**Product**
A 1U rack console: a pull-out drawer with a fold-up 19-inch-class LCD, keyboard and touchpad, and a built-in switch for eight computers.

**Who needs it**
Server-room staff who look after many computers and have one rack unit to spare for a screen and keyboard.

**Use**
- Picture at least 420 mm diagonal; 19 mm key pitch, with number pad.
- Screen tilts back at least 95°, clears neighbouring equipment standing 30 mm proud of the posts, and stays where it is left. Lifting takes at most 50 N.
- Drawer carries 100 N on the palm rest; its front edge sinks under 5 mm.
- Typing must not push the drawer in. One hand frees it, with under 30 N.

**Fits into**
- EIA-310 19-inch rack: 44.45 mm per unit, 450 mm between posts. Front and rear posts stand 686 to 1067 mm apart. Shut, it stays in its own unit.
- At most 35 mm in front of the posts (cabinet door) and 800 mm deep overall, mains lead aside.
- At most 16 kg.

**Connects to**
- Eight computers, each by our existing cable: one HD15 plug for video and USB, 4-40 screws, hood 34 mm wide.
- Also a second monitor, a further switch, a USB keyboard or mouse, and a serial HD15 plug for firmware.
- Mains 100 to 240 V through a C14 inlet on a short lead; 40 W at most.

**Conditions**
- Room at 0 to 40 °C, running day and night, no fan.
- Safety to IEC 60950-1.
- One technician swaps the console from the front with a screwdriver, after unplugging the rear.

**Business**
- 3,000 a year.
- Factory cost at most €450.
- We are a rack-equipment maker with presses, welding, machining, laser and punching machines, brakes, moulding, finishing and electronics assembly. Outside suppliers do castings, extrusions, forgings, springs and catalogue parts.

# The design

**What one rack unit leaves**

The body is 43.4 mm high in a 44.45 mm unit, so every layer competes for height. The hard cases are the drawer fully out with 100 N on its front edge, the lid held level, and the deepest rack.

**1. The switch goes behind the drawer**
Tray and deck take 16.2 mm, the lid 20.4 mm and the gap between them 3 mm. That leaves 3.5 mm below the tray and 0.3 mm above the lid, while an HD15 flange alone is 12.5 mm high. A switch under the keyboard is therefore out. Lengthwise there is room for a 237 mm switch case, a 75 mm gap for cables and a 376 mm tray.

**2. The slides run under the screen's edges**
An 18.5-inch panel, the size sold as 19-inch, has a 410 x 230 mm picture in a module 430.4 mm wide. Slides beside it would need 430.4 + 2 x 11 = 452.4 mm, more than the posts allow. So the 20 mm high slides sit low, beside the tray, and the 435.4 mm wide lid passes 1.0 mm above them. The rails have no top flange there.

**3. Travel follows from the tilted screen**
The lid opens to 105°. Its handle then reaches 105 mm behind the hinge. To clear equipment 30 mm proud of the posts, the drawer must travel 493 mm; I take 500. A two-member slide as long as the tray cannot do that, so the slides are 685 mm long and keep 179 mm of overlap.

The pair is rated 300 N. Even if the whole 14.4 kg console moved, 141 + 100 = 241 N. But the front edge lies 499 mm beyond the slides' mouth, so its 100 N presses there with 100 x (499 + 179) / 179 = 379 N. A 3 mm steel arm stiffens each inner member behind the tray and is 35 mm deep where it leaves the slide's mouth.

**4. A lock that a push tightens**
Two pawls drop 3.5 mm in front of the slides' outer members at full travel. Their pivot lies above the contact, so pushing the drawer in draws them further down. Separate catches would need two hands; one bar joins both pawls. Two springs give about 5.5 N each, 22 mm from the pivot. A thumb at the rear of the bar's flat top, 11 mm from the pivot, needs 2 x 5.5 x 22 / 11 = 22 N to lift the noses clear, and about 28 N when it is pressed right down.

**5. Friction holds the lid**
A gas strut has no room: the lid has 2.5 mm a side outside the panel. Each hinge instead clamps two greased bronze washers with disc springs at 2,300 N. With a friction coefficient of 0.16 and a mean radius of 5.75 mm, two faces give 2 x 0.16 x 2,300 x 0.00575 = 4.2 N m, or 8.5 N m for both hinges. I estimate the 4.0 kg lid at 6.6 N m when level. Lifting takes (8.5 + 6.6) / 0.383 = 39 N at the handle.

Flats key the pin and one washer to the lid, so the hinge does not work the nut loose. The tray leaves float 1 mm each way until tightened, so the two hinges line up.

**6. Cables on a folding arm**
A loose loop would hang into the next unit. A cable chain needs a lane beside the case, where only 4.5 mm separates case and slide. Two 300 mm links fold into the gap behind the tray. They must span 548 mm when the drawer is out, and their 600 mm keeps them from straightening. The tray's lug for them is pressed up 0.3 mm, so that they lie level.

**7. Rear panel in two storeys**
Hoods 34 mm wide set a port pitch of 37.1 mm. Eleven HD15 connectors and the USB socket in one row need about 10 x 37.1 + 34 + 15 = 420 mm; the case is 407 mm wide. Ten sockets stand on the main board. The firmware plug and USB socket go on a small board above it.

**8. Rails that reach every rack**
A hemmed bracket 610 mm long slides on three pairs of hooks lanced from each rail. At 1067 mm two pairs still hold it. The brackets stay in the rack, so four front screws release the console. Across them the body measures 449.7 mm.

**9. Power and earth**
A bought 45 W open-frame supply is to run without a fan, as the console draws at most 34 W from the mains. The case has no vents, so its inside temperature in a 40 °C room has still to be worked out, and vents added if the supply gets too hot. Toothed washers bond cover and rails to the case, and separate leads bond tray and lid. The mains earth core lies in a bow, so it comes taut last if the lead slips.

**How the pieces are made**

- Case, cover, tray, deck, lid shell and bezel: turret punch and brake. At 3,000 a year and €450, I avoid a dedicated press tool for each large sheet. This asks for one thickness a piece, inside radii of one thickness and corner reliefs.
- Case and cover: 1.2 mm galvanised steel, so their uncoated seams conduct and resist rust. Tray and deck are 1.2 mm DC01, the shell 1 mm and the bezel 0.8 mm.
- Rails: 1.5 mm DC01, bent and powder coated, with the hooks left bare. Rear brackets get thin paint so they slide.
- Hinge leaves and tray arms: 3 mm S355, laser cut. The leaves are then bent.
- Keyed washers: stamped C45, hardened. Hinge pins: cold headed, flats milled, hardened.
- Handle: die-cast zinc, parted in its middle plane. Keypads: pressed silicone.
- Bought: panel and its controller, keyboard, touchpad, slides, supply, connectors, disc springs and fasteners. Slides, keyboard and touchpad are ordered to these sizes.

**Order of assembly**

1. Press standoffs and studs into the sheets.
2. Fit boards, supply, mains lead and earth in the case; close the cover.
3. Build both hinges and set their torque.
4. Fit panel, hinges, boards and handle in the lid; close it.
5. Fit keyboard, touchpad and button board in the tray; join tray, deck and hinges.
6. Add arms and slides, then join drawer and case with the cable arm.
7. Fit the pawls, rails and rear brackets.
8. Test earth bond, insulation, ports, lock and hinges.

**Where it meets the brief, and where it does not**

- Picture: met, 470 mm diagonal. Keys: met, 19 mm pitch with number pad; only the function row is closer, at 15.8 mm.
- Tilt: met, 105°. Clearance: met, 37 mm from the posts, or 35 mm once the pawls' 2.5 mm of play is taken up.
- Lid stays put and lifts under 50 N: met by calculation, 8.5 against 6.6 N m and 39 N; to be tested. About 0.2 mm of washer wear uses up the margin at level, and the nuts must then be reset.
- Palm load: not shown. It is within the slides' 300 N in sum, but it acts at the front edge and puts 379 N on their mouth, drawer weight aside. Their maker must confirm a rating for that lever, or stronger slides are needed; the slides are also to be tested with it there. Sinking is estimated at 2.5 mm with 100 N, plus up to 0.6 mm from bracket play; to be tested.
- Lock: met by its geometry, after 2.5 mm of play. Release: up to 28 N on the bar's flat top by calculation; to be tested.
- Rack width: 449.7 mm as drawn, but with only 0.15 mm a side to spare at the rear brackets, before paint and the scatter of the bends. So it is not shown; the tolerances must be added up, and the hooks and hems made shallower if they pass 450 mm. Post range: met, 686 to 1067 mm.
- Own unit when shut: missed in the deepest rack. The rear sags an estimated 1.5 mm, about 1 mm into the unit below; lifting the rear ears in their holes recovers 0.5 mm. Before release the ears need taller holes and a lower top edge, so that they lift far enough; the sizes must be worked out from the measured sag. At the ends of the sheet scatter the lid's top may also rise 0.7 mm, and level with the rails' top it would have only 0.5 mm of margin. So the tray hangs 0.3 mm lower on its slides, which gives 0.8 mm and still lets the lid pass 1.0 mm above them.
- In front of the posts: met, 28.5 mm. Depth: met, 722 mm with the rear brackets pushed in. Mass: met, 14.4 kg with its cables.
- Connectors and C14 inlet: met; the switching itself is to be tested.
- Power of 34 W, mains range, heat without a fan, and safety: to be tested.
- Front swap: met, four screws.
- Cost: not costed; a parts and labour sum against the €450 is due before release. Punched and bent sheet and a common panel size serve it.
- The slides' 30 N detent alone holds the drawer shut, so the console must be carried level. Before release it needs a latch that catches by itself and holds the drawer shut even with the console on end. Its place, spring and release have still to be worked out. The model does not yet have this latch, or the rear ears' taller holes and lower top edge.

design.py (build123d, millimetres) builds the pieces and their assembly, and ends with product, the parts list, where each made piece names the folder of its shop programs. Its other words: bodies: what moves as one, the first standing still; joins: how the copies of a body hold; joints: a tree, each at 0 in the pose drawn; after: joints that move first; holds_by: the pair that keeps a setting, or hand, or load; stops: copies that meet at the end of a range; loops: pins that close a linkage; followers: pushed along until they touch; springs: their two ends; cables: drawn only; order: each copy with the way it comes from, and how far; show: about six seconds of the product at work; stands: false if it is held, hung or bolted down; mounted: what a wall, door or bench holds; comes_out: pulls right out; carries: the load of its use; yearly: how many are made in a year; spec: the ratings, loads, sizes and flows of such a product; tools: tool points with their payload. Part 1 of 2:

FILE: design.py
"""1U rack console: a drawer with a fold-up 19-inch screen, keyboard and touchpad, and an 8-port KVM switch behind it."""
from itertools import pairwise
from math import asin, atan, degrees

from build123d import *


UP, DOWN, FRONT, REAR, SIDES = (0, 0, 1), (0, 0, -1), (0, 1, 0), (0, -1, 0), (1, -1)
ON, UNDER = (Align.CENTER, Align.CENTER, Align.MIN), (Align.CENTER, Align.CENTER, Align.MAX)


def at(point, way=UP):
    """The place of a fastener: its seat, and the way that its head looks."""
    return Plane(point, z_dir=way).location


# Sheet and fasteners; every square bend has an inside radius of one thickness
T, BEZEL_T, SHELL_T, REAR_T, RAIL_T, PAWL_T, PLATE_T, PCB_T = 1.2, 0.8, 1, 1, 1.5, 2, 3, 1.6
M3, M3_CLEAR, M4, M4_CLEAR, POST_D, SINK_HOLE, SINK_D, SINK_H, COLLAR_H = 3, 3.4, 4, 4.5, 4.2, 3.6, 5.1, 1.05, 1.1
GAP, RELIEF, WASHER_T, CONE_WASHER_D, BOARD_HOLE = 0.2, 2, 0.8, 5.7, 3.5
NEST = 0.3  # between bent pieces that lie one in the other; those faces are left bare of the coat

# Rails: rack 19, 1U (EIA-310). The frame's origin lies under the middle of the rear panel
HEIGHT, DEPTH, EAR_X, RACK_X, RACK_PITCH, EAR_SLOT = 43.4, 690, 241.3, 232.55, 31.75, (10, 7)
MOUNT = Pos(0, 0, 26)
MID_Z, WEB_X, LIP_X, FLANGE_X, FLANGE_L, FLANGE_TAPER, TAB_R = HEIGHT / 2, 220.5, 210, 192, 258, 12, 4
WINDOW_Y, LOW_WINDOW_Z = (25, 190), (17.4, 26)
HIGH_WINDOW_Z = (31.4, 37.4)  # ends two thicknesses under the bend
HOOK_Y, HOOK_W, HOOK_L, HOOK_H, HOOK_ROOT = (14, 201, 290), 12, 8.5, 3, 3.9  # their tips lie 0.2 inside the painted hems of the rear bracket
REAR_L, REAR_W, REAR_HEM, REAR_GAP, REAR_EAR, REAR_HOLE = 610, 25.4, 5, 2.2, (6, 19), 7.5
REAR_X = WEB_X + HOOK_H - (RAIL_T + REAR_GAP) / 2 - REAR_T  # the hems are centred on the hooks, and clear the coat of the web
REAR_Y, RACK_DEEP = DEPTH - 2 * RAIL_T - REAR_L, 1067

# Switch case
CASE_X, CASE_L, CASE_Z, CASE_TOP, CASE_WALL, RETURN_X = 203.5, 237, RAIL_T, HEIGHT - RAIL_T - NEST, 39.3, 190
RETURN_W, COVER_X, SKIRT_H, CASE_LIP, GROMMET, GROMMET_D = 12, CASE_X - T - NEST, 14, 14, (150, CASE_L - T / 2, 26), 14
BOARD_Y, BOARD_X, BOARD_L, BOARD_POST, SPACER_L = 2, 200, 110, 5, 15
BOARD_Z = CASE_Z + BOARD_POST
UPPER_X, UPPER_L, UPPER_HEADER, UPPER_Z = (-190, -128), 50, (-159, 44), BOARD_Z + PCB_T + SPACER_L
# HD15 (DE-15) with 4-40 jack screws, and USB type A
DSUB_FLANGE, DSUB_BODY_L, DSUB_NOSE, JACK_PITCH, JACK_D = (30.8, 12.5), 15.2, 6, 24.99, 2.85
DSUB_SOCKET, DSUB_PLUG, DSUB_CUTOUT, DSUB_WALL, PIN_PITCH = (16.3, 7.9), (17.7, 9.2), (20.5, 11.4), 0.4, (2.29, 1.98)
USB_SHELL, USB_MOUTH, USB_OPENING, USB_X, USB_L = (13.1, 5.7), (14.4, 7), (12.5, 5.1), -178.6, 14
PIN_1_X = 4.315  # from the middle: to the right on a socket, to the left on a plug
DSUB_LEGS, USB_LEGS = 10.89, (13.14, 10.3)
PORT_1_X, PORT_PITCH, PORTS = 184, 37.1, 8
*PORT_X, MONITOR_X, CHAIN_X = [PORT_1_X - i * PORT_PITCH for i in range(PORTS + 2)]
PORT_Z, FIRMWARE_Z, USB_Z = BOARD_Z + PCB_T + DSUB_FLANGE[1] / 2, UPPER_Z + PCB_T + DSUB_FLANGE[1] / 2, UPPER_Z + PCB_T + 3.6
SOCKETS = [Pos(x, T, PORT_Z) for x in (*PORT_X, CHAIN_X)]
MONITOR, FIRMWARE = Pos(MONITOR_X, T, PORT_Z), Pos(CHAIN_X, T, FIRMWARE_Z)
RESET, RESET_D, EARTH_SCREW = (-191.5, 0, 11.4), 2.5, at((-193.3, -1, 33.2), REAR)
CORD_Z, CORD_NECK, CORD_BUSH, CORD_D = 34, (13, 10.6), 17, 3.2  # its notch is open through the bend
C14_BODY, C14_RECESS, C14_L, C14_DEEP, C14_PITCH, C14_OFF = (22, 30), (16.3, 24.25), 42, 17, 14, 4  # IEC 60320 C14
MAINS_PLUG = Pos(27, -128, -6.1) * Rot(-9, 0, 5) * Rot(0, 12, 0)
SUPPLY, SUPPLY_SIZE, SUPPLY_HOLES, SUPPLY_POST = (-70, 170), (76.2, 50.8), (69.85, 44.45), 8
SUPPLY_Z, EARTH_STUD, FOIL_SIZE, FOIL_T, FOIL_HOLE = CASE_Z + SUPPLY_POST, (-160, 150), (90, 64), 0.5, 5
HEADERS = {"supply": (-10, 102), "screen": (15, 102), "video": (85, 102), "input": (-88, 102), "upper": (-155, 64)}

CASE_SCREW_XY = [(s * 196, y) for s in SIDES for y in (28, 210)]
FLOOR_SCREWS = [at((x, y, 0), DOWN) for x, y in CASE_SCREW_XY]
ROOF_SCREWS = [at((x, y, HEIGHT)) for x, y in CASE_SCREW_XY]
COVER_SCREWS = [at((x, CASE_L, 9), FRONT) for x in (-175, -60, 60, 175)]
RETURN_SCREWS = [at((x, 7.5, CASE_TOP)) for x in (-178, -128, -97, -28, 41, 110, 178)]
SKIRT_SCREWS = [at((s * CASE_X, y, 33), (s, 0, 0)) for s in SIDES for y in (20, 85, 150, 215)]
JACK_SCREWS = [p * at((s * JACK_PITCH / 2, -T, 0), REAR) for p in (*SOCKETS, MONITOR, FIRMWARE) for s in SIDES]
BOARD_HOLES, SPACER_HOLES = [(x, 104) for x in (-180, -60, 60, 180)], [(-184, 44), (-134, 44)]
SUPPLY_XY = [(SUPPLY[0] + a * SUPPLY_HOLES[0] / 2, SUPPLY[1] + b * SUPPLY_HOLES[1] / 2) for a in SIDES for b in SIDES]

# Slides
SLIDE_Y, SLIDE_L, SLIDE_W, SLIDE_H, SLIDE_Z, TRAVEL, INNER_H, BALL_D, BUMPER_L = 4, 685, 11, 20, 11.7, 500, 13, 3, 6
SLIDE_X, RACES = WEB_X - RAIL_T - SLIDE_W, [at((6.5, BUMPER_L, s * (INNER_H / 2 + 0.9)), FRONT) for s in SIDES]
SLIDE_SCREW_Y = (87, 327, 447, 630)
SLIDE_SCREWS = [at((s * WEB_X, y, SLIDE_Z), (s, 0, 0)) for s in SIDES for y in SLIDE_SCREW_Y]

# Drawer: its origin lies under the middle of the hinge axis
HINGE_Y, HINGE_Z, OPEN = 331, 31.7, 105
HANG = 0.3  # the drawer hangs this much lower on its slides, so that scatter in the sheets doesn't lift the lid out of the unit
DRAWER, ARM_Z = Pos(0, HINGE_Y, -HANG), SLIDE_Z + HANG
TRAY_X, TRAY_Y, TRAY_Z, TRAY_LIP = SLIDE_X - PLATE_T, (-19, 357), 3.8, 7
DECK_Z, DECK_Y, FLOOR_Z = 20, (33, TRAY_Y[1] - TRAY_LIP - GAP), TRAY_Z + T
DECK_FOOT_X, DECK_FOOT_L = (-145, 95), 12
ARM_Y, ARM_H, ARM_TOP, ARM_TOP_Y, ARM_SCREW_Y = (-315, 349), 18, 38 + HANG, (-190, -66), (-300, -220, -140, -60)
TRAY_SCREW_Y, LEAF_SCREW_X, LEAF_SCREW_Y, LEAF_FLOAT = (-11.5, 70, 199, 329), 195, (0, 82), 1
KEY, KEY_GAP, KEYS_X, NUMBERS_X, KEYS_Y, TOP_ROW = 19, 1, 187.5, -107, 263, 13
KEY_ROWS = [[1.25, 1, 1.25, 5.5, 1, 1, 1, 1, 1, 1], [2.25] + [1] * 10 + [1.75, 1], [1.75] + [1] * 11 + [2.25], [1.5] + [1] * 12 + [1.5], [1] * 13 + [2]]
PAD_X, PAD_W, PAD_Y, PAD_GAP, PAD_GLASS, PAD_GLASS_Y = 59, 82, (275, DECK_Y[1]), 0.6, (65, 52), 308
BUTTON_PITCH, BUTTON_D, BUTTON_HOLE, BUTTON_H, KEYPAD_W, KEYPAD_H = 19.5, 12, 12.6, 5.9, 19, 3.4
PORT_KEYS_Y, LAMP_Y, LAMP_PITCH, LAMP_HOLE = 62.5, 48, 7, 4
KEY_BOARD, KEY_BOARD_Y, KEY_POST, KEY_HOLES = (184, 58), 71, 10, [(s * x, y) for s in SIDES for x, y in ((86, 62.5), (29, 78))]
KEY_HEADERS = {"input": (70, 95), "keyboard": (-60, 95), "touchpad": (45, 95)}
PAD_PLACES, PAD_H, PAD_RIM, PAD_RIM_Y = [(s * 190, 341) for s in SIDES], 3, 10, (270, 340)

ARM_SCREWS = [at((s * (SLIDE_X + T), y, ARM_Z), (s, 0, 0)) for s in SIDES for y in ARM_SCREW_Y]
TRAY_SCREWS = [at((s * (SLIDE_X + T), y, ARM_Z), (s, 0, 0)) for s in SIDES for y in TRAY_SCREW_Y]
LEAF_SCREWS = [at((s * LEAF_SCREW_X, y, TRAY_Z), DOWN) for s in SIDES for y in LEAF_SCREW_Y]
DECK_SCREWS = [at((x, 26, TRAY_Z), DOWN) for x in (-130, -25, 80)] + [at((x, y, TRAY_Z), DOWN) for x, y in PAD_PLACES]
KEYBOARD_SCREWS = [at((s * 180, y, TRAY_Z), DOWN) for s in SIDES for y in (160, 257)]
TOUCHPAD_SCREWS = [at((PAD_X + s * 25, 310, TRAY_Z), DOWN) for s in SIDES]

# Lock-out: two pawls on one thumb bar, which drop in front of the slides' outer members at full travel
PAWL_X, PAWL_Y, PAWL_Z, PAWL_R, PAWL_NOSE_L, PAWL_PLAY, THUMB_Y, THUMB_RIB, SHOULDER = 213, -69, 28 + HANG, 5.5, 8, 2.5, (11, 33), (200, 10), (4, 6)
PAWL_NOSE, PAWL_DROP = SLIDE_Y + SLIDE_L + PAWL_PLAY - TRAVEL - HINGE_Y - PAWL_Y, ARM_Z + SLIDE_H / 2 - PAWL_Z
SPRING_Y, SPRING_D, SPRING_WIRE, SPRING_FREE, SPRING_L, TOOTH_W, THUMB_STROKE = 22, 5.5, 0.6, 15, 11, 2.5, 1
SPRING_Z = PAWL_Z + PAWL_R + PAWL_T - SPRING_L
SPRINGS = [(s * (TRAY_X + PLATE_T / 2), PAWL_Y + SPRING_Y, SPRING_Z) for s in SIDES]
LIFT, DROP = (round(degrees(atan(slope)), 1) for slope in (THUMB_STROKE / (SPRING_Y + TOOTH_W / 2), (INNER_H - SLIDE_H) / 2 / PAWL_NOSE))

# Folding cable arm; wave washers at both its ends hold it level
LINK_L, LINK_W, LINK_H, ROOT_FREE, ELBOW_FREE, LOOP_R, LINK_POST, LINK_X, LUG_W, LUG_L = 300, 14, 13, 25, 45, 20, 5, 120, 24, 10
CASE_PIVOT, TRAY_PIVOT = Vector(LINK_X, 252, CASE_Z), Vector(LINK_X, 300, TRAY_Z)
LINK_ANGLE, LINK_OPEN = (degrees(asin((TRAY_PIVOT.Y + out - CASE_PIVOT.Y) / 2 / LINK_L)) for out in (0, TRAVEL))
LINK_SWING = LINK_OPEN - LINK_ANGLE
INNER_LINK = Pos(CASE_PIVOT) * Pos(0, 0, T + WASHER_T) * Rot(0, 0, 180 - LINK_ANGLE)
OUTER_LINK = INNER_LINK * Pos(LINK_L, 0, RAIL_T + WASHER_T) * Rot(0, 0, 180 + 2 * LINK_ANGLE)
LINK_POSTS = [Pos(CASE_PIVOT), INNER_LINK * Pos(LINK_L, 0, 0), Pos(TRAY_PIVOT)]
LINK_EYES = [INNER_LINK, OUTER_LINK, OUTER_LINK * Pos(LINK_L, 0, 0)]

# Friction hinges; the nuts are set for 8.5 N m in all, against the lid's 6.6 when level and 1.8 when open
HINGE_X, EYE_R, PIN_D, PIN_HOLE, PIN_FLATS, PIN_THREAD, PIN_L, JOURNAL_L, PIN_HEAD = 165, 7.5, 7.9, 8, 6.2, 6, 27.5, 10, (10, 3.5)
PIN_NECK, FRICTION_T, KEYED_T, KEYED_HOLE, DISCS_H, KEYED_D = 1.5, 1, 2.5, (PIN_HOLE, PIN_FLATS + 0.1), 8.7, 2 * EYE_R
LEAF_X, LEAF_Y, LEAF_TOE = HINGE_X - 2 * PLATE_T - FRICTION_T, (-EYE_R, 90), DECK_Z - T - NEST
LID_LEAF_Y, LID_LEAF_Z, EYE_RISE, NECK_DROP, TAIL_L, TAIL_H = (14, 88), 26, 9, 9.5, 20, 6
M5, STOP_HEAD, STOP_ARM, STOP_SEAT = 5, (8.5, 5), 18, 1  # the head of a cap screw is the stop
STOP = Vector(0, -STOP_ARM, STOP_SEAT - EYE_R - STOP_HEAD[0] / 2).rotate(Axis.X, OPEN) + (LEAF_X + PLATE_T, 0, HINGE_Z)
STOP_SCREWS = [at((s * STOP.X, STOP.Y, STOP.Z), (s, 0, 0)) for s in SIDES]

# Lid
LID_Y, LID_Z, BEZEL_H, BEZEL_LIP, LCD_PLAY = (-6.5, 358), DECK_Z + PAD_H, 14, 6.5, 0.4
HINGE_WINDOW_X = (140, 166)  # open through the bend
CABLE_WINDOW_X, CABLE_WINDOW_Y, LEAF_SLOT, NUT_NOTCH_Y = (68, 98), 5, (157, 33), 9
PICTURE, PICTURE_Y, LCD, LCD_SCREW_PITCH, LID_SCREW_Y, LID_SCREW_Z = (410, 230), 219, (430.4, 254.6, 10.5), 180, (22, 80), 31
MENU, MENU_KEYS, MENU_RECESS, MENU_DEEP = (76, 58), 5, (103, KEYPAD_W, 3), 1.6
MENU_BOARD, MENU_BOARD_Y, MENU_POST, MENU_HOLES, MENU_HEADER = (118, 36), 8, 12, [(-54, 0), (54, 0), (0, 15)], (30, 21)
CONTROLLER, CONTROLLER_SIZE, CONTROLLER_POST, BOARD_PLATE_X = (-70, 55), (110, 50), 5, 155
CONTROLLER_XY = [(CONTROLLER[0] + a * 50, CONTROLLER[1] + b * 20) for a in SIDES for b in SIDES]
HANDLE_SPAN, HANDLE_RISE, HANDLE_BAR, HANDLE_PITCH, HANDLE_BOSS, HANDLE_TAP, HANDLE_Z = 144, 28, (6.5, 9), 116, 8.5, 8, 33.5
SHELL_Z, LCD_Z, BEZEL_X, BEZEL_BACK = HEIGHT - SHELL_T, LID_Z + BEZEL_T, LCD[0] / 2 + LCD_PLAY + BEZEL_T, LID_Y[0] + 2 * SHELL_T
LID_X = BEZEL_X + NEST + SHELL_T
SEAT_X, SEAT_D, LCD_BOSS_D, LCD_TAP = LID_X - NEST, 8, 5.4, 6.2  # the side screws clamp through embosses, so that they don't draw the walls in
KEY_Z, CONTROLLER_Z = TRAY_Z + KEY_POST, SHELL_Z - CONTROLLER_POST
MENU_PLACE = Pos(*MENU, SHELL_Z - MENU_POST) * Rot(0, 180, 0)

LCD_SCREWS = [at((s * SEAT_X, PICTURE_Y + k * LCD_SCREW_PITCH / 2, LID_SCREW_Z), (s, 0, 0)) for s in SIDES for k in SIDES]
BEZEL_SCREWS = [at((s * SEAT_X, y, LID_SCREW_Z), (s, 0, 0)) for s in SIDES for y in LID_SCREW_Y]
PLATE_STUDS = [at((s * 145, y, HEIGHT), DOWN) for s in SIDES for y in LID_SCREW_Y]
HANDLE_FEET = [at((s * HANDLE_PITCH / 2, 0, 0), REAR) for s in SIDES]
HANDLE_SCREWS = [at((s * HANDLE_PITCH / 2, LID_Y[1] - SHELL_T, HANDLE_Z), REAR) for s in SIDES]

# The harnesses' grommet, clips and edge guards, and the studs that bond case, tray and lid
TRAY_GROMMET, TAB_W, TAB_TOP, GUARD_T, GUARD_W = (90, TRAY_Y[0] + T / 2, 24), 26, 35.5, 0.8, 5
CLIP_D, CLIP_T, CLIP_W, CLIP_ARM, TWIST_X = 7.5, 1.2, 8, 10, 70
TRAY_CLIP, LID_CLIP = Pos(LINK_X - CLIP_ARM, 0, KEY_Z), Pos(10, 19, SHELL_Z - MENU_POST) * Rot(180, 0, 90)
GUARDS = [Pos(sum(CABLE_WINDOW_X) / 2, CABLE_WINDOW_Y, SHELL_Z) * Rot(0, 180, 0), Pos(sum(CABLE_WINDOW_X) / 2, BEZEL_BACK, LCD_Z)]
CASE_BOND, TRAY_BOND, LID_BOND = Pos(GROMMET[0], 160, CASE_Z) * Rot(0, 0, 180), Pos(128, 56, TRAY_Z), Pos(-8, 42, HEIGHT) * Rot(0, 180, 0)


# ---------------------------------------------------------------- features

def block(x, y, z, mode=Mode.ADD):
    """A box between two values on each axis."""
    with Locations(tuple(sum(pair) / 2 for pair in (x, y, z))):
        Box(*(abs(b - a) for a, b in (x, y, z)), mode=mode)


def fold(plane, line, t, span):
    """Sheet of thickness t on the left of a line with square bends, over a span across the plane."""
    line, way = [Vector(p) for p in line], sum(plane.z_dir)
    left = [(b - a).normalized().rotate(Axis.Z, 90) for a, b in pairwise(line)]
    back = [p + (m if m == n else m + n) * t for p, m, n in zip(line, left[:1] + left, left + left[-1:])]
    with BuildSketch(plane.offset(way * span[0])) as section:
        Polygon(*line, *reversed(back), align=None)
        for p, q, m, n in zip(line[1:], back[1:], left, left[1:]):
            outside, inside = (p, q) if m.cross(n).Z > 0 else (q, p)
            fillet(section.vertices().sort_by_distance(outside)[0], 2 * t)
            fillet(section.vertices().sort_by_distance(inside)[0], t)
    extrude(section.sketch, way * (span[1] - span[0]))


def holes(places, d, depth=8):
    with Locations(*places):
        Cylinder(d / 2, 2 * depth, mode=Mode.SUBTRACT)


def countersinks(places, d=SINK_D):
    holes(places, SINK_HOLE, 2)
    with Locations(*places):
        Cone(SINK_HOLE / 2, d / 2, (d - SINK_HOLE) / 2, align=UNDER, mode=Mode.SUBTRACT)


def collars(places, under, d=M3):
    """Extruded and tapped holes, in sheet that lies so far under the screws' seats; an M3 breaks before its 2.3 of thread strips."""
    with Locations(*[p * Pos(0, 0, -under - T) for p in places]):
        Cylinder((d + T) / 2, COLLAR_H, align=UNDER)
    holes(places, d)


def embosses(places, under, t, d, h):
    """Round embosses toward the screws' tips, in sheet that lies so far under their seats."""
    for depth, mode in ((under + t, Mode.ADD), (under, Mode.SUBTRACT)):
        with Locations(*[p * Pos(0, 0, -depth) for p in places]):
            Cone(d / 2, d / 2 + h, h, align=UNDER, mode=mode)


def d_shape(width, height):
    """The outline of a D-sub shell, wide side up."""
    with BuildSketch() as outline:
        Trapezoid(width + 0.8, height, 80, rotation=180)
        fillet(outline.vertices(), height / 3.5)
    return outline.sketch


def c14_shape(width, height):
    """The outline of a C14, with two corners cut on the earth pin's side."""
    with BuildSketch() as outline:
        Rectangle(width, height)
        chamfer(outline.vertices().group_by(Axis.X)[-1], width * 0.28)
        fillet(outline.vertices(), (width - 13) / 2.5)
    return outline.sketch


def double_d(d, flats):
    with BuildSketch() as outline:
        Circle(d / 2)
        Rectangle(2 * d, flats, mode=Mode.INTERSECT)
    return outline.sketch


def handed(part, side):
    return part if side > 0 else part.mirror(Plane.YZ)

# ---------------------------------------------------------------- frame

def make_rail(side):
    t, inside = RAIL_T, WEB_X - RAIL_T
    bend, taper_end, lip_end = 2 * t, FLANGE_L + FLANGE_TAPER, DEPTH - 2 * t - 2 * RELIEF
    with BuildPart() as rail:
        fold(Plane.XZ, [(FLANGE_X, 0), (WEB_X, 0), (WEB_X, HEIGHT), (FLANGE_X, HEIGHT)], t, (0, taper_end))
        fold(Plane.XZ, [(LIP_X, 0), (WEB_X, 0), (WEB_X, HEIGHT)], t, (taper_end, lip_end))
        fold(Plane.XY, [(EAR_X, DEPTH), (inside, DEPTH), (inside, lip_end)], t, (0, HEIGHT))
        fold(Plane.XY, [(LIP_X, -bend), (WEB_X, -bend), (WEB_X, bend)], t, (bend, HEIGHT - bend))
        fillet(rail.edges().filter_by(Axis.Y).filter_by_position(Axis.Y, -bend, 0).group_by(Axis.X)[0], TAB_R)
        fillet(rail.edges().filter_by(Axis.Y).group_by(Axis.X)[-1], 2)
        with BuildSketch():
            Polygon((FLANGE_X, FLANGE_L), (LIP_X, taper_end), (FLANGE_X, taper_end), align=None)
        extrude(amount=HEIGHT, mode=Mode.SUBTRACT)
        block((LIP_X, WEB_X), (taper_end, taper_end + RELIEF), (HEIGHT - bend - 1, HEIGHT), Mode.SUBTRACT)
        block((LIP_X, WEB_X), (lip_end, lip_end + RELIEF), (0, bend + 1), Mode.SUBTRACT)
        for z in (LOW_WINDOW_Z, HIGH_WINDOW_Z):
            block((inside, WEB_X), WINDOW_Y, z, Mode.SUBTRACT)
        with BuildSketch(Plane.XZ.offset(-DEPTH)):
            with Locations((RACK_X, MID_Z)), GridLocations(0, RACK_PITCH, 1, 2):
                SlotOverall(*EAR_SLOT)
        extrude(amount=t, mode=Mode.SUBTRACT)
        # Lanced hooks, on which the rear bracket slides
        knee, tip = t * 0.2, HOOK_L - HOOK_H * 0.41
        step = [(0, -knee), (HOOK_H, HOOK_H - knee), (HOOK_H, tip), (HOOK_H - t, tip), (HOOK_H - t, HOOK_H + knee), (-t, knee), (-t, -knee)]
        for y in HOOK_Y:
            for s in SIDES:
                root = MID_Z + s * HOOK_ROOT
                block((inside, WEB_X), (y - HOOK_W / 2, y + HOOK_W / 2), (root, root + s * HOOK_L), Mode.SUBTRACT)
                with BuildSketch(Plane.XZ.offset(-y)):
                    Polygon(*[(WEB_X + x, root + s * z) for x, z in step][::s], align=None)
                extrude(amount=HOOK_W / 2, both=True)
        countersinks(ROOF_SCREWS + SLIDE_SCREWS)
        countersinks(FLOOR_SCREWS, CONE_WASHER_D)
    return handed(rail.part, side)


def make_rear_bracket():
    """A hemmed strip that slides over the rail's hooks, with an ear for the rear post (rack 19)."""
    t, thick = REAR_T, REAR_GAP + 2 * REAR_T
    with BuildPart() as bracket:
        with BuildSketch(Plane.XZ.offset(-2 * t - RELIEF)):
            with Locations((thick / 2, 0)):
                SlotOverall(REAR_W, thick, rotation=90)
                SlotOverall(REAR_W - 2 * t, REAR_GAP, rotation=90, mode=Mode.SUBTRACT)
            Rectangle(thick, REAR_W - 2 * REAR_HEM, mode=Mode.SUBTRACT)
        extrude(amount=2 * t + RELIEF - REAR_L)
        neck = (REAR_W - thick) / 2 - 1
        fold(Plane.XY, [(thick - t, 10), (thick - t, 0), (REAR_EAR[1], 0)], t, (-neck, neck))
        with BuildSketch(Plane.XZ):
            with Locations((sum(REAR_EAR) / 2, 0)):
                RectangleRounded(REAR_EAR[1] - REAR_EAR[0], HEIGHT, 2)
            with Locations((RACK_X - REAR_X, 0)), GridLocations(0, RACK_PITCH, 1, 2):
                Rectangle(REAR_HOLE, REAR_HOLE, mode=Mode.SUBTRACT)
        extrude(amount=-t)
    return bracket.part


def make_case():
    """Floor, side walls and rear panel, whose top is turned in and screwed to the cover."""
    half, wall, top = CASE_X - 2 * T, CASE_L - T, CASE_TOP - T
    lug, cord = (LINK_X - LUG_W / 2, LINK_X + LUG_W / 2), [MONITOR_X + s * (CORD_BUSH + 1) / 2 for s in SIDES]
    with BuildPart() as case:
        fold(Plane.YZ, [(RETURN_W, top), (0, top), (0, CASE_Z), (wall, CASE_Z), (wall, CASE_LIP)], T, (-half, half))
        for x in ((-half, -RETURN_X), cord, (RETURN_X, half)):
            block(x, (0, RETURN_W), (top - 2 * T, top), Mode.SUBTRACT)
        for s in SIDES:
            block((s * (RETURN_X + RELIEF), s * CASE_X), (0, T), (CASE_Z + 2 * T + NEST, CASE_WALL))
        fold(Plane.XZ, [(-CASE_X, CASE_WALL), (-CASE_X, CASE_Z), (CASE_X, CASE_Z), (CASE_X, CASE_WALL)], T, (2 * T, wall - 2 * T))
        block((lug[0] - RELIEF, lug[1] + RELIEF), (wall - 3 * T, wall), (0, HEIGHT), Mode.SUBTRACT)
        block(lug, (wall - 3 * T, CASE_PIVOT.Y + LUG_L), (CASE_Z, CASE_Z + T))
        with BuildSketch(Plane.XZ):
            with Locations(*[(p.position.X, p.position.Z) for p in (*SOCKETS, MONITOR, FIRMWARE)]):
                add(d_shape(*DSUB_CUTOUT))
                SlotCenterToCenter(JACK_PITCH, M3_CLEAR)
            with Locations((USB_X, USB_Z)):
                Rectangle(USB_MOUTH[0] + 0.7, USB_MOUTH[1] + 0.7)
            with Locations((MONITOR_X, CORD_Z - CORD_NECK[1] / 2)):
                Rectangle(CORD_NECK[0], HEIGHT, align=(Align.CENTER, Align.MIN))
        extrude(amount=-T, mode=Mode.SUBTRACT)
        holes([at(RESET, REAR)], RESET_D)
        holes([(x, y, CASE_Z) for x, y in BOARD_HOLES + SPACER_HOLES + SUPPLY_XY] + [CASE_PIVOT], POST_D)
        holes([(*EARTH_STUD, CASE_Z), CASE_BOND], M4)
        countersinks(SKIRT_SCREWS)
        collars(FLOOR_SCREWS, RAIL_T)
        collars(COVER_SCREWS + RETURN_SCREWS, T)
        collars([EARTH_SCREW], 1, M4)
    return case.part


def make_cover():
    skirt = CASE_TOP - SKIRT_H
    with BuildPart() as cover:
        fold(Plane.XZ, [(COVER_X, skirt), (COVER_X, CASE_TOP), (-COVER_X, CASE_TOP), (-COVER_X, skirt)], T, (2 * T, CASE_L - 2 * T))
        fold(Plane.YZ, [(CASE_L, CASE_Z + T + GAP), (CASE_L, CASE_TOP), (0, CASE_TOP)], T, (2 * T - COVER_X, COVER_X - 2 * T))
        holes(COVER_SCREWS, M3_CLEAR)
        holes([at(GROMMET, FRONT)], GROMMET_D)
        countersinks(RETURN_SCREWS)
        collars(ROOF_SCREWS, HEIGHT - CASE_TOP)
        collars(SKIRT_SCREWS, CASE_X - COVER_X)
    return cover.part


def make_board(x, y, screws, dsubs=(), usb=()):
    """A bare board, with the holes for its screws and for the locking legs of its sockets"""
    with BuildPart() as board:
        block(x, y, (0, PCB_T))
        holes(screws, BOARD_HOLE)
        for centre in dsubs:
            holes([(centre + s * JACK_PITCH / 2, BOARD_Y + DSUB_LEGS) for s in SIDES], 3.2)
        for centre in usb:
            holes([(centre + s * USB_LEGS[0] / 2, USB_LEGS[1]) for s in SIDES], 2.3)
    return board.part


def make_switch_board():
    return make_board((-BOARD_X, BOARD_X), (BOARD_Y, BOARD_L), BOARD_HOLES + SPACER_HOLES, [*PORT_X, MONITOR_X, CHAIN_X])


def make_upper_board():
    return make_board(UPPER_X, (BOARD_Y, UPPER_L), SPACER_HOLES, [CHAIN_X], [USB_X])


def make_insulator():
    """Lies between the mains supply and the floor"""
    with BuildPart() as foil:
        Box(*FOIL_SIZE, FOIL_T, align=ON)
        with GridLocations(*SUPPLY_HOLES, 2, 2):
            Hole(FOIL_HOLE / 2)
    return foil.part


def make_link(end_hole, free):
    """A link of the cable arm; the harnesses are tied to its flange, which leaves room for their loop at the elbow"""
    with BuildPart() as link:
        with BuildSketch(), Locations((LINK_L / 2, 0)):
            SlotCenterToCenter(LINK_L, LINK_W + 2)
        extrude(amount=RAIL_T)
        wall = LINK_W / 2 + 1 + 2 * RAIL_T
        fold(Plane.YZ, [(0, 0), (wall, 0), (wall, LINK_H)], RAIL_T, (free[0], LINK_L - free[1]))
        holes([(0, 0)], M4_CLEAR)
        holes([(LINK_L, 0)], end_hole)
        holes([at((LINK_L * k / 6, wall, LINK_H - 4.5), FRONT) for k in range(1, 6)], 4)
    return link.part


# ---------------------------------------------------------------- drawer

def make_tray():
    (back, front), top = TRAY_Y, DECK_Z - T
    lug = (LINK_X - LUG_W / 2, LINK_X + LUG_W / 2)
    with BuildPart() as tray:
        fold(Plane.XZ, [(-TRAY_X, top), (-TRAY_X, TRAY_Z), (TRAY_X, TRAY_Z), (TRAY_X, top)], T, (back + 2 * T, DECK_Y[1] - RELIEF))
        fold(Plane.YZ, [(back, top), (back, TRAY_Z), (front, TRAY_Z), (front, DECK_Z), (front - TRAY_LIP, DECK_Z)], T, (2 * T - TRAY_X, TRAY_X - 2 * T))
        block((lug[0] - RELIEF, lug[1] + RELIEF), (back, back + 3 * T), (0, HEIGHT), Mode.SUBTRACT)
        block(lug, (TRAY_PIVOT.Y - HINGE_Y - LUG_L, back + 3 * T), (TRAY_Z + HANG, FLOOR_Z + HANG))  # pressed up, so that the cable arm lies level
        block([TRAY_GROMMET[0] + s * TAB_W / 2 for s in SIDES], (back, back + T), (top, TAB_TOP))
        holes([at(TRAY_GROMMET, FRONT)], GROMMET_D)
        holes([(x, y, TRAY_Z) for x, y in KEY_HOLES] + [TRAY_PIVOT - DRAWER.position, TRAY_CLIP], POST_D, KEY_POST + 1)
        holes([TRAY_BOND], M4)
        # The hinges find their own place across, before their screws are tightened
        with BuildSketch(), Locations(*[(p.position.X, p.position.Y) for p in LEAF_SCREWS]):
            SlotCenterToCenter(2 * LEAF_FLOAT, M4_CLEAR)
        extrude(amount=FLOOR_Z, mode=Mode.SUBTRACT)
        countersinks(DECK_SCREWS + KEYBOARD_SCREWS + TOUCHPAD_SCREWS)
        collars(TRAY_SCREWS, T + PLATE_T)
    return tray.part


def row(count, y, x=0):
    """The places of a row of buttons."""
    return [(x + (i - (count - 1) / 2) * BUTTON_PITCH, y) for i in range(count)]


def make_deck():
    (back, front), wall = DECK_Y, TRAY_X - T - 0.5
    with BuildPart() as deck:
        block((-TRAY_X, TRAY_X), (back + 2 * T, front - 2 * T), (DECK_Z - T, DECK_Z))
        fold(Plane.YZ, [(back + 10, DECK_Z), (back, DECK_Z), (back, FLOOR_Z + T), (back - DECK_FOOT_L, FLOOR_Z + T)], T, DECK_FOOT_X)
        fold(Plane.YZ, [(front, FLOOR_Z), (front, DECK_Z), (front - 10, DECK_Z)], T, (-wall, wall))
        for left, width, depth in ((KEYS_X, 15 * KEY, 5 * KEY + TOP_ROW), (NUMBERS_X, 4 * KEY, 5 * KEY)):
            with Locations((left - width / 2, KEYS_Y - depth / 2, DECK_Z)):
                Box(width + KEY_GAP, depth + KEY_GAP, 4 * T, mode=Mode.SUBTRACT)
        block((PAD_X - PAD_W / 2, PAD_X + PAD_W / 2), PAD_Y, (0, HEIGHT), Mode.SUBTRACT)
        holes([(x, y, DECK_Z) for x, y in row(PORTS, PORT_KEYS_Y)], BUTTON_HOLE)
        holes([(x + s * LAMP_PITCH / 2, y, DECK_Z) for x, y in row(PORTS, LAMP_Y) for s in SIDES], LAMP_HOLE)
        holes([(x, y, DECK_Z) for x, y in PAD_PLACES], POST_D)
        collars(DECK_SCREWS[:3], T)
    return deck.part


def make_tray_arm():
    """Stiffens the slide's inner member behind the tray, deepest where it leaves the outer one, and carries the pawl"""
    (back, front), low, high, spring = ARM_Y, ARM_Z - ARM_H / 2, ARM_Z + ARM_H / 2, PAWL_Y + SPRING_Y
    with BuildPart() as arm:
        with BuildSketch(Plane.YZ) as outline:
            Polygon((back, low), (front, low), (front, high), (TRAY_Y[0] + 3, high), (TRAY_Y[0] - 1, SPRING_Z), (spring - 7, SPRING_Z),
                    (ARM_TOP_Y[1], ARM_TOP), (ARM_TOP_Y[0], ARM_TOP), (back, SPRING_Z), align=None)
            fillet(outline.vertices(), 2)
            with Locations((spring, SPRING_Z)):
                Rectangle(TOOTH_W, SPRING_L - THUMB_STROKE, align=(Align.CENTER, Align.MIN))
        extrude(amount=PLATE_T / 2, both=True)
        holes([at((0, y, ARM_Z), (1, 0, 0)) for y in ARM_SCREW_Y] + [at((0, PAWL_Y, PAWL_Z), (1, 0, 0))], M3)
        holes([at((0, y, ARM_Z), (1, 0, 0)) for y in TRAY_SCREW_Y], M3_CLEAR)
    return arm.part


def make_double_pawl():
    """Its noses ride on the slides; one thumb, anywhere on the ribbed bar, lifts both against the springs"""
    t, nose_end, top, rib = PAWL_T, PAWL_NOSE + PAWL_NOSE_L, PAWL_R + 2 * PAWL_T, THUMB_Y[0] - 2 * PAWL_T
    with BuildPart() as pawl:
        with BuildSketch(Plane.YZ.offset(PAWL_X - t)):
            Polygon((PAWL_NOSE, PAWL_DROP), (nose_end, PAWL_DROP), (nose_end + 4, 1 - PAWL_R), (0, -PAWL_R), (THUMB_Y[1], 3 - PAWL_R), (THUMB_Y[1], PAWL_R), (0, PAWL_R), (PAWL_NOSE, 0), align=None)
        extrude(amount=t)
        mirror(about=Plane.YZ)
        fold(Plane.XZ, [(PAWL_X, 0), (PAWL_X, top), (-PAWL_X, top), (-PAWL_X, 0)], t, THUMB_Y)
        fold(Plane.YZ, [(THUMB_Y[1], top), (rib, top), (rib, top - THUMB_RIB[1])], t, (-THUMB_RIB[0], THUMB_RIB[0]))
        holes([at((s * PAWL_X, 0, 0), (1, 0, 0)) for s in SIDES], SHOULDER[0] + GAP)
    return pawl.part


def make_key_board():
    return make_board((-KEY_BOARD[0] / 2, KEY_BOARD[0] / 2), (KEY_BOARD_Y - KEY_BOARD[1] / 2, KEY_BOARD_Y + KEY_BOARD[1] / 2), KEY_HOLES)


def make_keypad(count):
    """Each button stands on a conical web over a tactile switch, 1.5 high and 1 N; a groove lets the air out."""
    plunger, web_top, web_foot, web_t, groove = (1.5, 1.8), (5.5, 2.9), (7.8, 0.8), 0.5, (2, 0.5)
    well = web_foot[0] + web_t
    with BuildPart() as button:
        with BuildSketch(Plane.XZ):
            Polygon((0, plunger[1]), plunger, (plunger[0], web_top[1]), web_top, web_foot, (web_foot[0], 0), (well, 0), (well, web_foot[1] + web_t / 2),
                    (BUTTON_D / 2, web_top[1] + web_t / 2), (BUTTON_D / 2 - 0.1, BUTTON_H), (0, BUTTON_H), align=None)
        revolve(axis=Axis.Z)
        fillet(button.edges().sort_by(Axis.Z)[-1], 0.8)
    with BuildPart() as keypad:
        with BuildSketch():
            RectangleRounded(count * BUTTON_PITCH, KEYPAD_W, 3)
        extrude(amount=KEYPAD_H)
        with Locations(*row(count, 0)):
            Hole(well)
            add(button.part)
        Box(count * BUTTON_PITCH, *groove, align=ON, mode=Mode.SUBTRACT)
    return keypad.part


# ---------------------------------------------------------------- hinges and lid

def make_leaf(side):
    """The hinge leaf on the tray; its foot is screwed down beside the side wall, which takes the hinge's torque"""
    knee = FLOOR_Z + 2 * PLATE_T
    with BuildPart() as leaf:
        fold(Plane.XZ, [(LEAF_X, LEAF_TOE), (LEAF_X, FLOOR_Z), (TRAY_X - 3 * T, FLOOR_Z)], PLATE_T, LEAF_Y)
        with BuildSketch(Plane.YZ.offset(LEAF_X)):
            with BuildLine():
                eye = CenterArc((0, HINGE_Z), EYE_R, 55, 125)
                Polyline(eye @ 1, (LEAF_Y[0], knee), (DECK_Y[0], knee), (DECK_Y[0], LEAF_TOE), eye @ 0)
            make_face()
        extrude(amount=PLATE_T, dir=(1, 0, 0))
        holes([at((LEAF_X, 0, HINGE_Z), (1, 0, 0))], PIN_HOLE)
        holes(STOP_SCREWS, M5 + GAP)
        holes(LEAF_SCREWS, M4)
    return handed(leaf.part, side)

def make_lid_leaf(side, keyed=True):
    """The hinge leaf in the lid reaches across to the side wall; a hollow in its tail meets the stop when the lid is open"""
    t, slot_end, knee, seat = PLATE_T, LEAF_SLOT[1] - RELIEF, SHELL_Z - 2 * PLATE_T - HINGE_Z, STOP_HEAD[0] / 2 + 0.5
    with BuildPart() as leaf:
        fold(Plane.XZ, [(BEZEL_X - BEZEL_T, LID_LEAF_Z), (BEZEL_X - BEZEL_T, SHELL_Z), (HINGE_X - t, SHELL_Z), (HINGE_X - t, LID_LEAF_Z)], t, LID_LEAF_Y)
        with BuildSketch(Plane.YZ.offset(HINGE_X)) as arm, Locations((0, HINGE_Z)):
            Polygon((-TAIL_L, -EYE_R), (0, -EYE_R), (LID_LEAF_Y[0], -NECK_DROP), (slot_end, -NECK_DROP), (slot_end, knee), (LID_LEAF_Y[0], knee), (0, EYE_RISE), (-TAIL_L, TAIL_H - EYE_R), align=None)
            fillet(arm.vertices().group_by(Axis.X)[0].sort_by(Axis.Y)[-1], 1.5)
            with Locations((-STOP_ARM, STOP_SEAT - EYE_R - seat)):
                Circle(seat, mode=Mode.SUBTRACT)
            if keyed:
                add(double_d(*KEYED_HOLE), mode=Mode.SUBTRACT)
        extrude(amount=-t)
        holes(BEZEL_SCREWS, M3)
    return handed(leaf.part, side)


def make_board_plate():
    """Carries the display controller and the menu board"""
    with BuildPart() as plate:
        block((-BOARD_PLATE_X, BOARD_PLATE_X), LID_LEAF_Y, (SHELL_Z - T, SHELL_Z))
        holes([(x, y, SHELL_Z) for x, y in CONTROLLER_XY] + [MENU_PLACE * Pos(p) for p in MENU_HOLES] + [LID_CLIP], POST_D, MENU_POST + 1)
        holes([LID_BOND], M4_CLEAR)
        holes(PLATE_STUDS, M3_CLEAR)
    return plate.part


def make_hinge_pin():
    """Its flats key it to the lid's leaf"""
    neck = PIN_THREAD - 0.65
    with BuildPart() as pin:
        Cylinder(PIN_HEAD[0] / 2, PIN_HEAD[1], align=ON)
        extrude(double_d(PIN_D, PIN_FLATS), -JOURNAL_L)
        Cylinder(neck / 2, PIN_L, align=UNDER)
        with Locations((0, 0, -JOURNAL_L - PIN_NECK)):
            Cylinder(PIN_THREAD / 2, PIN_L - JOURNAL_L - PIN_NECK, align=UNDER)
    return pin.part


def make_keyed_washer():
    """Turns with the pin, so that the hinge doesn't work the nut loose"""
    with BuildPart() as washer:
        Cylinder(KEYED_D / 2, KEYED_T, align=ON)
        extrude(double_d(*KEYED_HOLE), KEYED_T, mode=Mode.SUBTRACT)
    return washer.part


def make_lid_shell():
    t, (back, front) = SHELL_T, LID_Y
    with BuildPart() as shell:
        fold(Plane.XZ, [(LID_X, LID_Z), (LID_X, HEIGHT), (-LID_X, HEIGHT), (-LID_X, LID_Z)], t, (back + 2 * t, front - 2 * t))
        fold(Plane.YZ, [(front, LID_Z), (front, HEIGHT), (back, HEIGHT), (back, LID_Z + 2 * t)], t, (2 * t - LID_X, LID_X - 2 * t))
        for s in SIDES:
            block([s * x for x in HINGE_WINDOW_X], (back, back + 2 * t), (0, HEIGHT), Mode.SUBTRACT)
        block(CABLE_WINDOW_X, (back, CABLE_WINDOW_Y), (0, HEIGHT), Mode.SUBTRACT)
        embosses(LCD_SCREWS + BEZEL_SCREWS, -NEST, t, SEAT_D, NEST)
        countersinks(LCD_SCREWS + BEZEL_SCREWS)
        holes(HANDLE_SCREWS, M4_CLEAR)
        holes([LID_BOND], M4)
        holes(PLATE_STUDS, M3)
    return shell.part


def make_bezel():
    t, half, back, front, top = BEZEL_T, BEZEL_X, BEZEL_BACK, LID_Y[1] - SHELL_T - 0.5, LID_Z + BEZEL_H
    with BuildPart() as bezel:
        fold(Plane.XZ, [(-half, top), (-half, LID_Z), (half, LID_Z), (half, top)], t, (back, front - 2 * t))
        fold(Plane.YZ, [(back, LID_Z), (front, LID_Z), (front, LID_Z + BEZEL_LIP)], t, (2 * t - half, half - 2 * t))
        with Locations((0, PICTURE_Y, LID_Z)):
            Box(PICTURE[0] + 2, PICTURE[1] + 2, 4 * t, mode=Mode.SUBTRACT)
        for s in SIDES:
            block((s * LEAF_SLOT[0], s * HINGE_WINDOW_X[1]), (back, LEAF_SLOT[1]), (0, HEIGHT), Mode.SUBTRACT)
            block([s * x for x in HINGE_WINDOW_X], (back, NUT_NOTCH_Y), (0, HEIGHT), Mode.SUBTRACT)
        for z, mode in ((LCD_Z, Mode.ADD), (LID_Z, Mode.SUBTRACT)):
            with BuildSketch(Plane.XY.offset(z)), Locations(MENU):
                RectangleRounded(*MENU_RECESS)
                offset(amount=MENU_DEEP)
            extrude(amount=MENU_DEEP, taper=45, mode=mode)
        holes([(x, y, LID_Z) for x, y in row(MENU_KEYS, MENU[1], MENU[0])], BUTTON_HOLE)
        embosses(LCD_SCREWS, SHELL_T, t, LCD_BOSS_D, LCD_PLAY)
        holes(LCD_SCREWS + BEZEL_SCREWS, SINK_HOLE)
    return bezel.part


def make_menu_board():
    return make_board((-MENU_BOARD[0] / 2, MENU_BOARD[0] / 2), (MENU_BOARD_Y - MENU_BOARD[1] / 2, MENU_BOARD_Y + MENU_BOARD[1] / 2), MENU_HOLES)


def make_handle(tapped=True):
    radius = (HANDLE_SPAN ** 2 / 4 + HANDLE_RISE ** 2) / (2 * HANDLE_RISE)
    with BuildPart() as handle:
        with BuildSketch(Plane.YZ), Locations((HANDLE_RISE - HANDLE_BAR[0] / 2, 0)):
            SlotOverall(HANDLE_BAR[1], HANDLE_BAR[0], rotation=90)
        revolve(axis=Axis((0, HANDLE_RISE - radius, 0), UP))
        split(bisect_by=Plane.XZ, keep=Keep.BOTTOM)
        with Locations(*HANDLE_FEET):
            Cylinder(HANDLE_BOSS / 2, HANDLE_TAP, align=UNDER)
        if tapped:
            holes(HANDLE_FEET, M4, HANDLE_TAP)
    return handle.part


# ---------------------------------------------------------------- bought parts

def make_ring(bore, outside, length):
    with BuildPart() as ring:
        Cylinder(outside / 2, length, align=ON)
        Hole(bore / 2)
    return ring.part


def make_rod(d, length):
    with BuildPart() as rod:
        Cylinder(d / 2, length, align=ON)
    return rod.part


def make_foot():
    with BuildPart() as foot:
        Cone(4.2, 5, PAD_H, align=UNDER)
    return foot.part


def make_screw(d, length, head_d, head_h):
    """Pan or button head; a head of negative height is countersunk."""
    with BuildPart() as screw:
        if head_h < 0:
            Cone(d / 2, head_d / 2, -head_h, align=UNDER)
        else:
            Cylinder(head_d / 2, head_h, align=ON)
            fillet(screw.edges().sort_by(Axis.Z)[-1], head_h * 0.6)
        Cylinder(d / 2, length, align=UNDER)
        with Locations((0, 0, max(head_h, 0))), PolarLocations(0, 2, angular_range=180):
            Box(d * 0.9, d * 0.22, d * 0.35, align=UNDER, mode=Mode.SUBTRACT)
    return screw.part


def make_cap_screw(d, length, head_d, head_h):
    with BuildPart() as screw:
        Cylinder(head_d / 2, head_h, align=ON)
        Cylinder(d / 2, length, align=UNDER)
        with BuildSketch(Plane.XY.offset(head_h)):
            RegularPolygon(0.4 * d, 6, major_radius=False)
        extrude(amount=-d / 2, mode=Mode.SUBTRACT)
    return screw.part


def make_shoulder_screw():
    with BuildPart() as screw:
        add(make_cap_screw(M3, SHOULDER[1] + 4, 7, 3))
        Cylinder(SHOULDER[0] / 2, SHOULDER[1], align=UNDER)
    return screw.part


def make_cone_washer():
    with BuildPart() as washer:
        Cone(SINK_HOLE / 2, CONE_WASHER_D / 2, SINK_H, align=UNDER)
        Cone(M3 / 2, SINK_D / 2, SINK_H, align=UNDER, mode=Mode.SUBTRACT)
        Hole(1.6)
    return washer.part


def make_hexagon(flats, height, bore, deep, stud=0, collar=0):
    """A nut, a lock nut with its collar, or a spacer with a threaded stud."""
    with BuildPart() as hexagon:
        with BuildSketch():
            RegularPolygon(flats / 2, 6, major_radius=False)
        extrude(amount=height - collar)
        Cylinder(0.47 * flats, height, align=ON)
        holes([(0, 0, height)], bore, deep)
        if stud:
            Cylinder(bore / 2, stud, align=UNDER)
    return hexagon.part


def make_disc_springs():
    """Three packs of four nested discs, 9.6 high when free; the inner rim bears on the nut, the outer one on the keyed washer"""
    with BuildPart() as springs:
        with BuildSketch(Plane.XZ):
            Polygon((3.1, 0), (EYE_R, 0.1), (EYE_R, DISCS_H), (3.1, DISCS_H - 0.1), align=None)
        revolve(axis=Axis.Z)
    return springs.part


def make_slide_outer():
    """Ball slide, outer member with its rows of balls and its stop tab; x = 0 is the inner member's face."""
    with BuildPart() as outer:
        block((1, SLIDE_W), (0, SLIDE_L), (-SLIDE_H / 2, SLIDE_H / 2))
        fillet(outer.edges().filter_by(Axis.Y).group_by(Axis.X)[-1], 2)
        block((0, SLIDE_W - T), (0, SLIDE_L), (T - SLIDE_H / 2, SLIDE_H / 2 - T), Mode.SUBTRACT)
        with Locations(*RACES):
            Cylinder(BALL_D / 2, SLIDE_L - BUMPER_L, align=ON)
        block((5, SLIDE_W), (SLIDE_L - BUMPER_L, SLIDE_L), (-2.5, 2.5))
        tapped = [at((SLIDE_W, y - SLIDE_Y, 0), (1, 0, 0)) for y in SLIDE_SCREW_Y]
        with Locations(*tapped):
            Cylinder(2.3, 3, align=UNDER)
        holes(tapped, M3)
        holes([at((SLIDE_W, y + HINGE_Y - SLIDE_Y, 0), (1, 0, 0)) for y in ARM_SCREW_Y + TRAY_SCREW_Y], 7)
    return outer.part


def make_slide_bumper():
    with BuildPart() as bumper:
        block((-3, SLIDE_W - T), (0, BUMPER_L), (T - SLIDE_H / 2, SLIDE_H / 2 - T))
    return bumper.part


def make_slide_inner():
    with BuildPart() as inner:
        block((0, 8.5), (BUMPER_L, SLIDE_L), (-INNER_H / 2, INNER_H / 2))
        block((T, SLIDE_W), (0, SLIDE_L), (1.5 - INNER_H / 2, INNER_H / 2 - 1.5), Mode.SUBTRACT)
        holes(RACES, BALL_D + 0.1, SLIDE_L)
        block((0, 7), (SLIDE_L - TRAVEL - 2 * BUMPER_L, SLIDE_L - TRAVEL - BUMPER_L), (-2.5, 2.5))
        holes([at((0, y + HINGE_Y - SLIDE_Y, 0), (1, 0, 0)) for y in ARM_SCREW_Y + TRAY_SCREW_Y], M3_CLEAR)
    return inner.part


def contacts(size):
    """The fifteen contacts of an HD15, on its flange; a plug mirrors a socket."""
    hand = 1 if size == DSUB_SOCKET else -1
    return [at((hand * (PIN_1_X - (i if k else i - 0.5) * PIN_PITCH[0]), 0, k * PIN_PITCH[1]), REAR) for k in (-1, 0, 1) for i in range(5)]


def make_dsub_shell(size):
    with BuildPart() as shell:
        with BuildSketch(Plane.XZ):
            RectangleRounded(*DSUB_FLANGE, 1)
        extrude(amount=T - BOARD_Y)
        extrude(Plane.XZ * d_shape(*size), DSUB_NOSE)
        extrude(Plane.XZ * d_shape(size[0] - 3 * DSUB_WALL, size[1] - 3 * DSUB_WALL), DSUB_NOSE, both=True, mode=Mode.SUBTRACT)
        holes([at((s * JACK_PITCH / 2, 0, 0), REAR) for s in SIDES], 3.1)
    return shell.part


def make_dsub_insert(size, nose):
    with BuildPart() as insert:
        block((-DSUB_FLANGE[0] / 2, DSUB_FLANGE[0] / 2), (BOARD_Y - T, BOARD_Y - T + DSUB_BODY_L), (-DSUB_FLANGE[1] / 2, DSUB_FLANGE[1] / 2))
        extrude(Plane.XZ.offset(T - BOARD_Y) * d_shape(size[0] - 3 * DSUB_WALL, size[1] - 3 * DSUB_WALL), nose + BOARD_Y - T)
        holes([p * Pos(0, 0, 4) for p in contacts(size)], 1.1, 5)
        holes([at((s * JACK_PITCH / 2, 0, 0), REAR) for s in SIDES], JACK_D, 6)
        if size == DSUB_PLUG:
            block((-6, 6), (1, 2), (-3, 3), Mode.SUBTRACT)
    return insert.part


def make_dsub_pins():
    with BuildPart() as pins:
        block((-6, 6), (1, 2), (-3, 3))
        with Locations(*[p * Pos(0, 0, -1) for p in contacts(DSUB_PLUG)]):
            Cylinder(0.5, DSUB_NOSE, align=ON)
    return pins.part


def make_usb_socket():
    with BuildPart() as socket:
        block((-USB_SHELL[0] / 2, USB_SHELL[0] / 2), (0, USB_L), (-USB_SHELL[1] / 2, USB_SHELL[1] / 2))
        block((-USB_MOUTH[0] / 2, USB_MOUTH[0] / 2), (0, 0.3), (-USB_MOUTH[1] / 2, USB_MOUTH[1] / 2))
        block((-USB_SHELL[0] / 2, USB_SHELL[0] / 2), (4, USB_L), (UPPER_Z + PCB_T - USB_Z, 0))
        block((-USB_OPENING[0] / 2, USB_OPENING[0] / 2), (0, 9), (-USB_OPENING[1] / 2, USB_OPENING[1] / 2), Mode.SUBTRACT)
        block((-5.5, 5.5), (0.5, 9), (0.1, 1.9))
    return socket.part


def make_strain_relief():
    with BuildPart() as bush:
        with BuildSketch(Plane.XZ.offset(-T - 3)):
            RectangleRounded(CORD_BUSH, 2 * (CASE_TOP - T - CORD_Z), 5)
        extrude(amount=T + 7)
        fillet(bush.faces().sort_by(Axis.Y)[0].edges(), 1.2)
        block((-20, 20), (0, T), (-20, 20), Mode.SUBTRACT)
        block((-CORD_NECK[0] / 2, CORD_NECK[0] / 2), (0, T), (-CORD_NECK[1] / 2, CASE_TOP - T - CORD_Z))
        with BuildSketch(Plane.XZ):
            SlotCenterToCenter(2 * CORD_D, CORD_D)
        extrude(amount=10, both=True, mode=Mode.SUBTRACT)
    return bush.part


def make_mains_plug():
    with BuildPart() as plug:
        extrude(Plane.XZ * c14_shape(*C14_BODY), 12 - C14_L)
        extrude(plug.faces().sort_by(Axis.Y)[-1], 12, taper=12)
        fillet(plug.faces().sort_by(Axis.Y)[0].edges(), 0.8)
        extrude(Plane.XZ * c14_shape(*C14_RECESS), -C14_DEEP, mode=Mode.SUBTRACT)
    return plug.part


def make_mains_pin(length):
    with BuildPart() as pin:
        block((-2, 2), (-length, 0), (-1, 1))
        chamfer(pin.faces().sort_by(Axis.Y)[0].edges(), 0.6)
    return pin.part


def make_supply():
    with BuildPart() as supply:
        Box(*SUPPLY_SIZE, PCB_T, align=ON)
        holes([(x - SUPPLY[0], y - SUPPLY[1]) for x, y in SUPPLY_XY], 3.3)
        for x, y, z in (((-2, 22), (-12, 12), 22), ((-26, -8), (6, 22), 19), ((-24, -10), (-20, -2), 17), ((-37, -30), (-7, 7), 11), ((30, 37), (-7, 7), 11)):
            block(x, y, (0, PCB_T + z))
    return supply.part


def make_earth_lug():
    with BuildPart() as lug:
        Cylinder(4, WASHER_T, align=ON)
        block((-2, 2), (-8, 0), (0, WASHER_T))
        block((-2, 2), (-16, -8), (0, 4))
        Hole(2.15)
    return lug.part


def make_grommet():
    with BuildPart() as grommet:
        Cylinder(GROMMET_D / 2 + 2, T + 3)
        Cylinder(GROMMET_D, T, mode=Mode.SUBTRACT)
        Cylinder(GROMMET_D / 2, T)
        Hole(GROMMET_D / 2 - 1.5)
    return grommet.part


def make_clip():
    """A P-clip: its tab lies on a standoff, and its loop runs along y."""
    loop = at((CLIP_ARM, 0, CLIP_T / 2), FRONT)
    with BuildPart() as clip:
        block((-CLIP_W / 2, CLIP_ARM), (-CLIP_W / 2, CLIP_W / 2), (0, CLIP_T))
        with Locations(loop):
            Cylinder(CLIP_D / 2 + CLIP_T, CLIP_W)
        holes([loop], CLIP_D)
        Hole(M3_CLEAR / 2)
    return clip.part
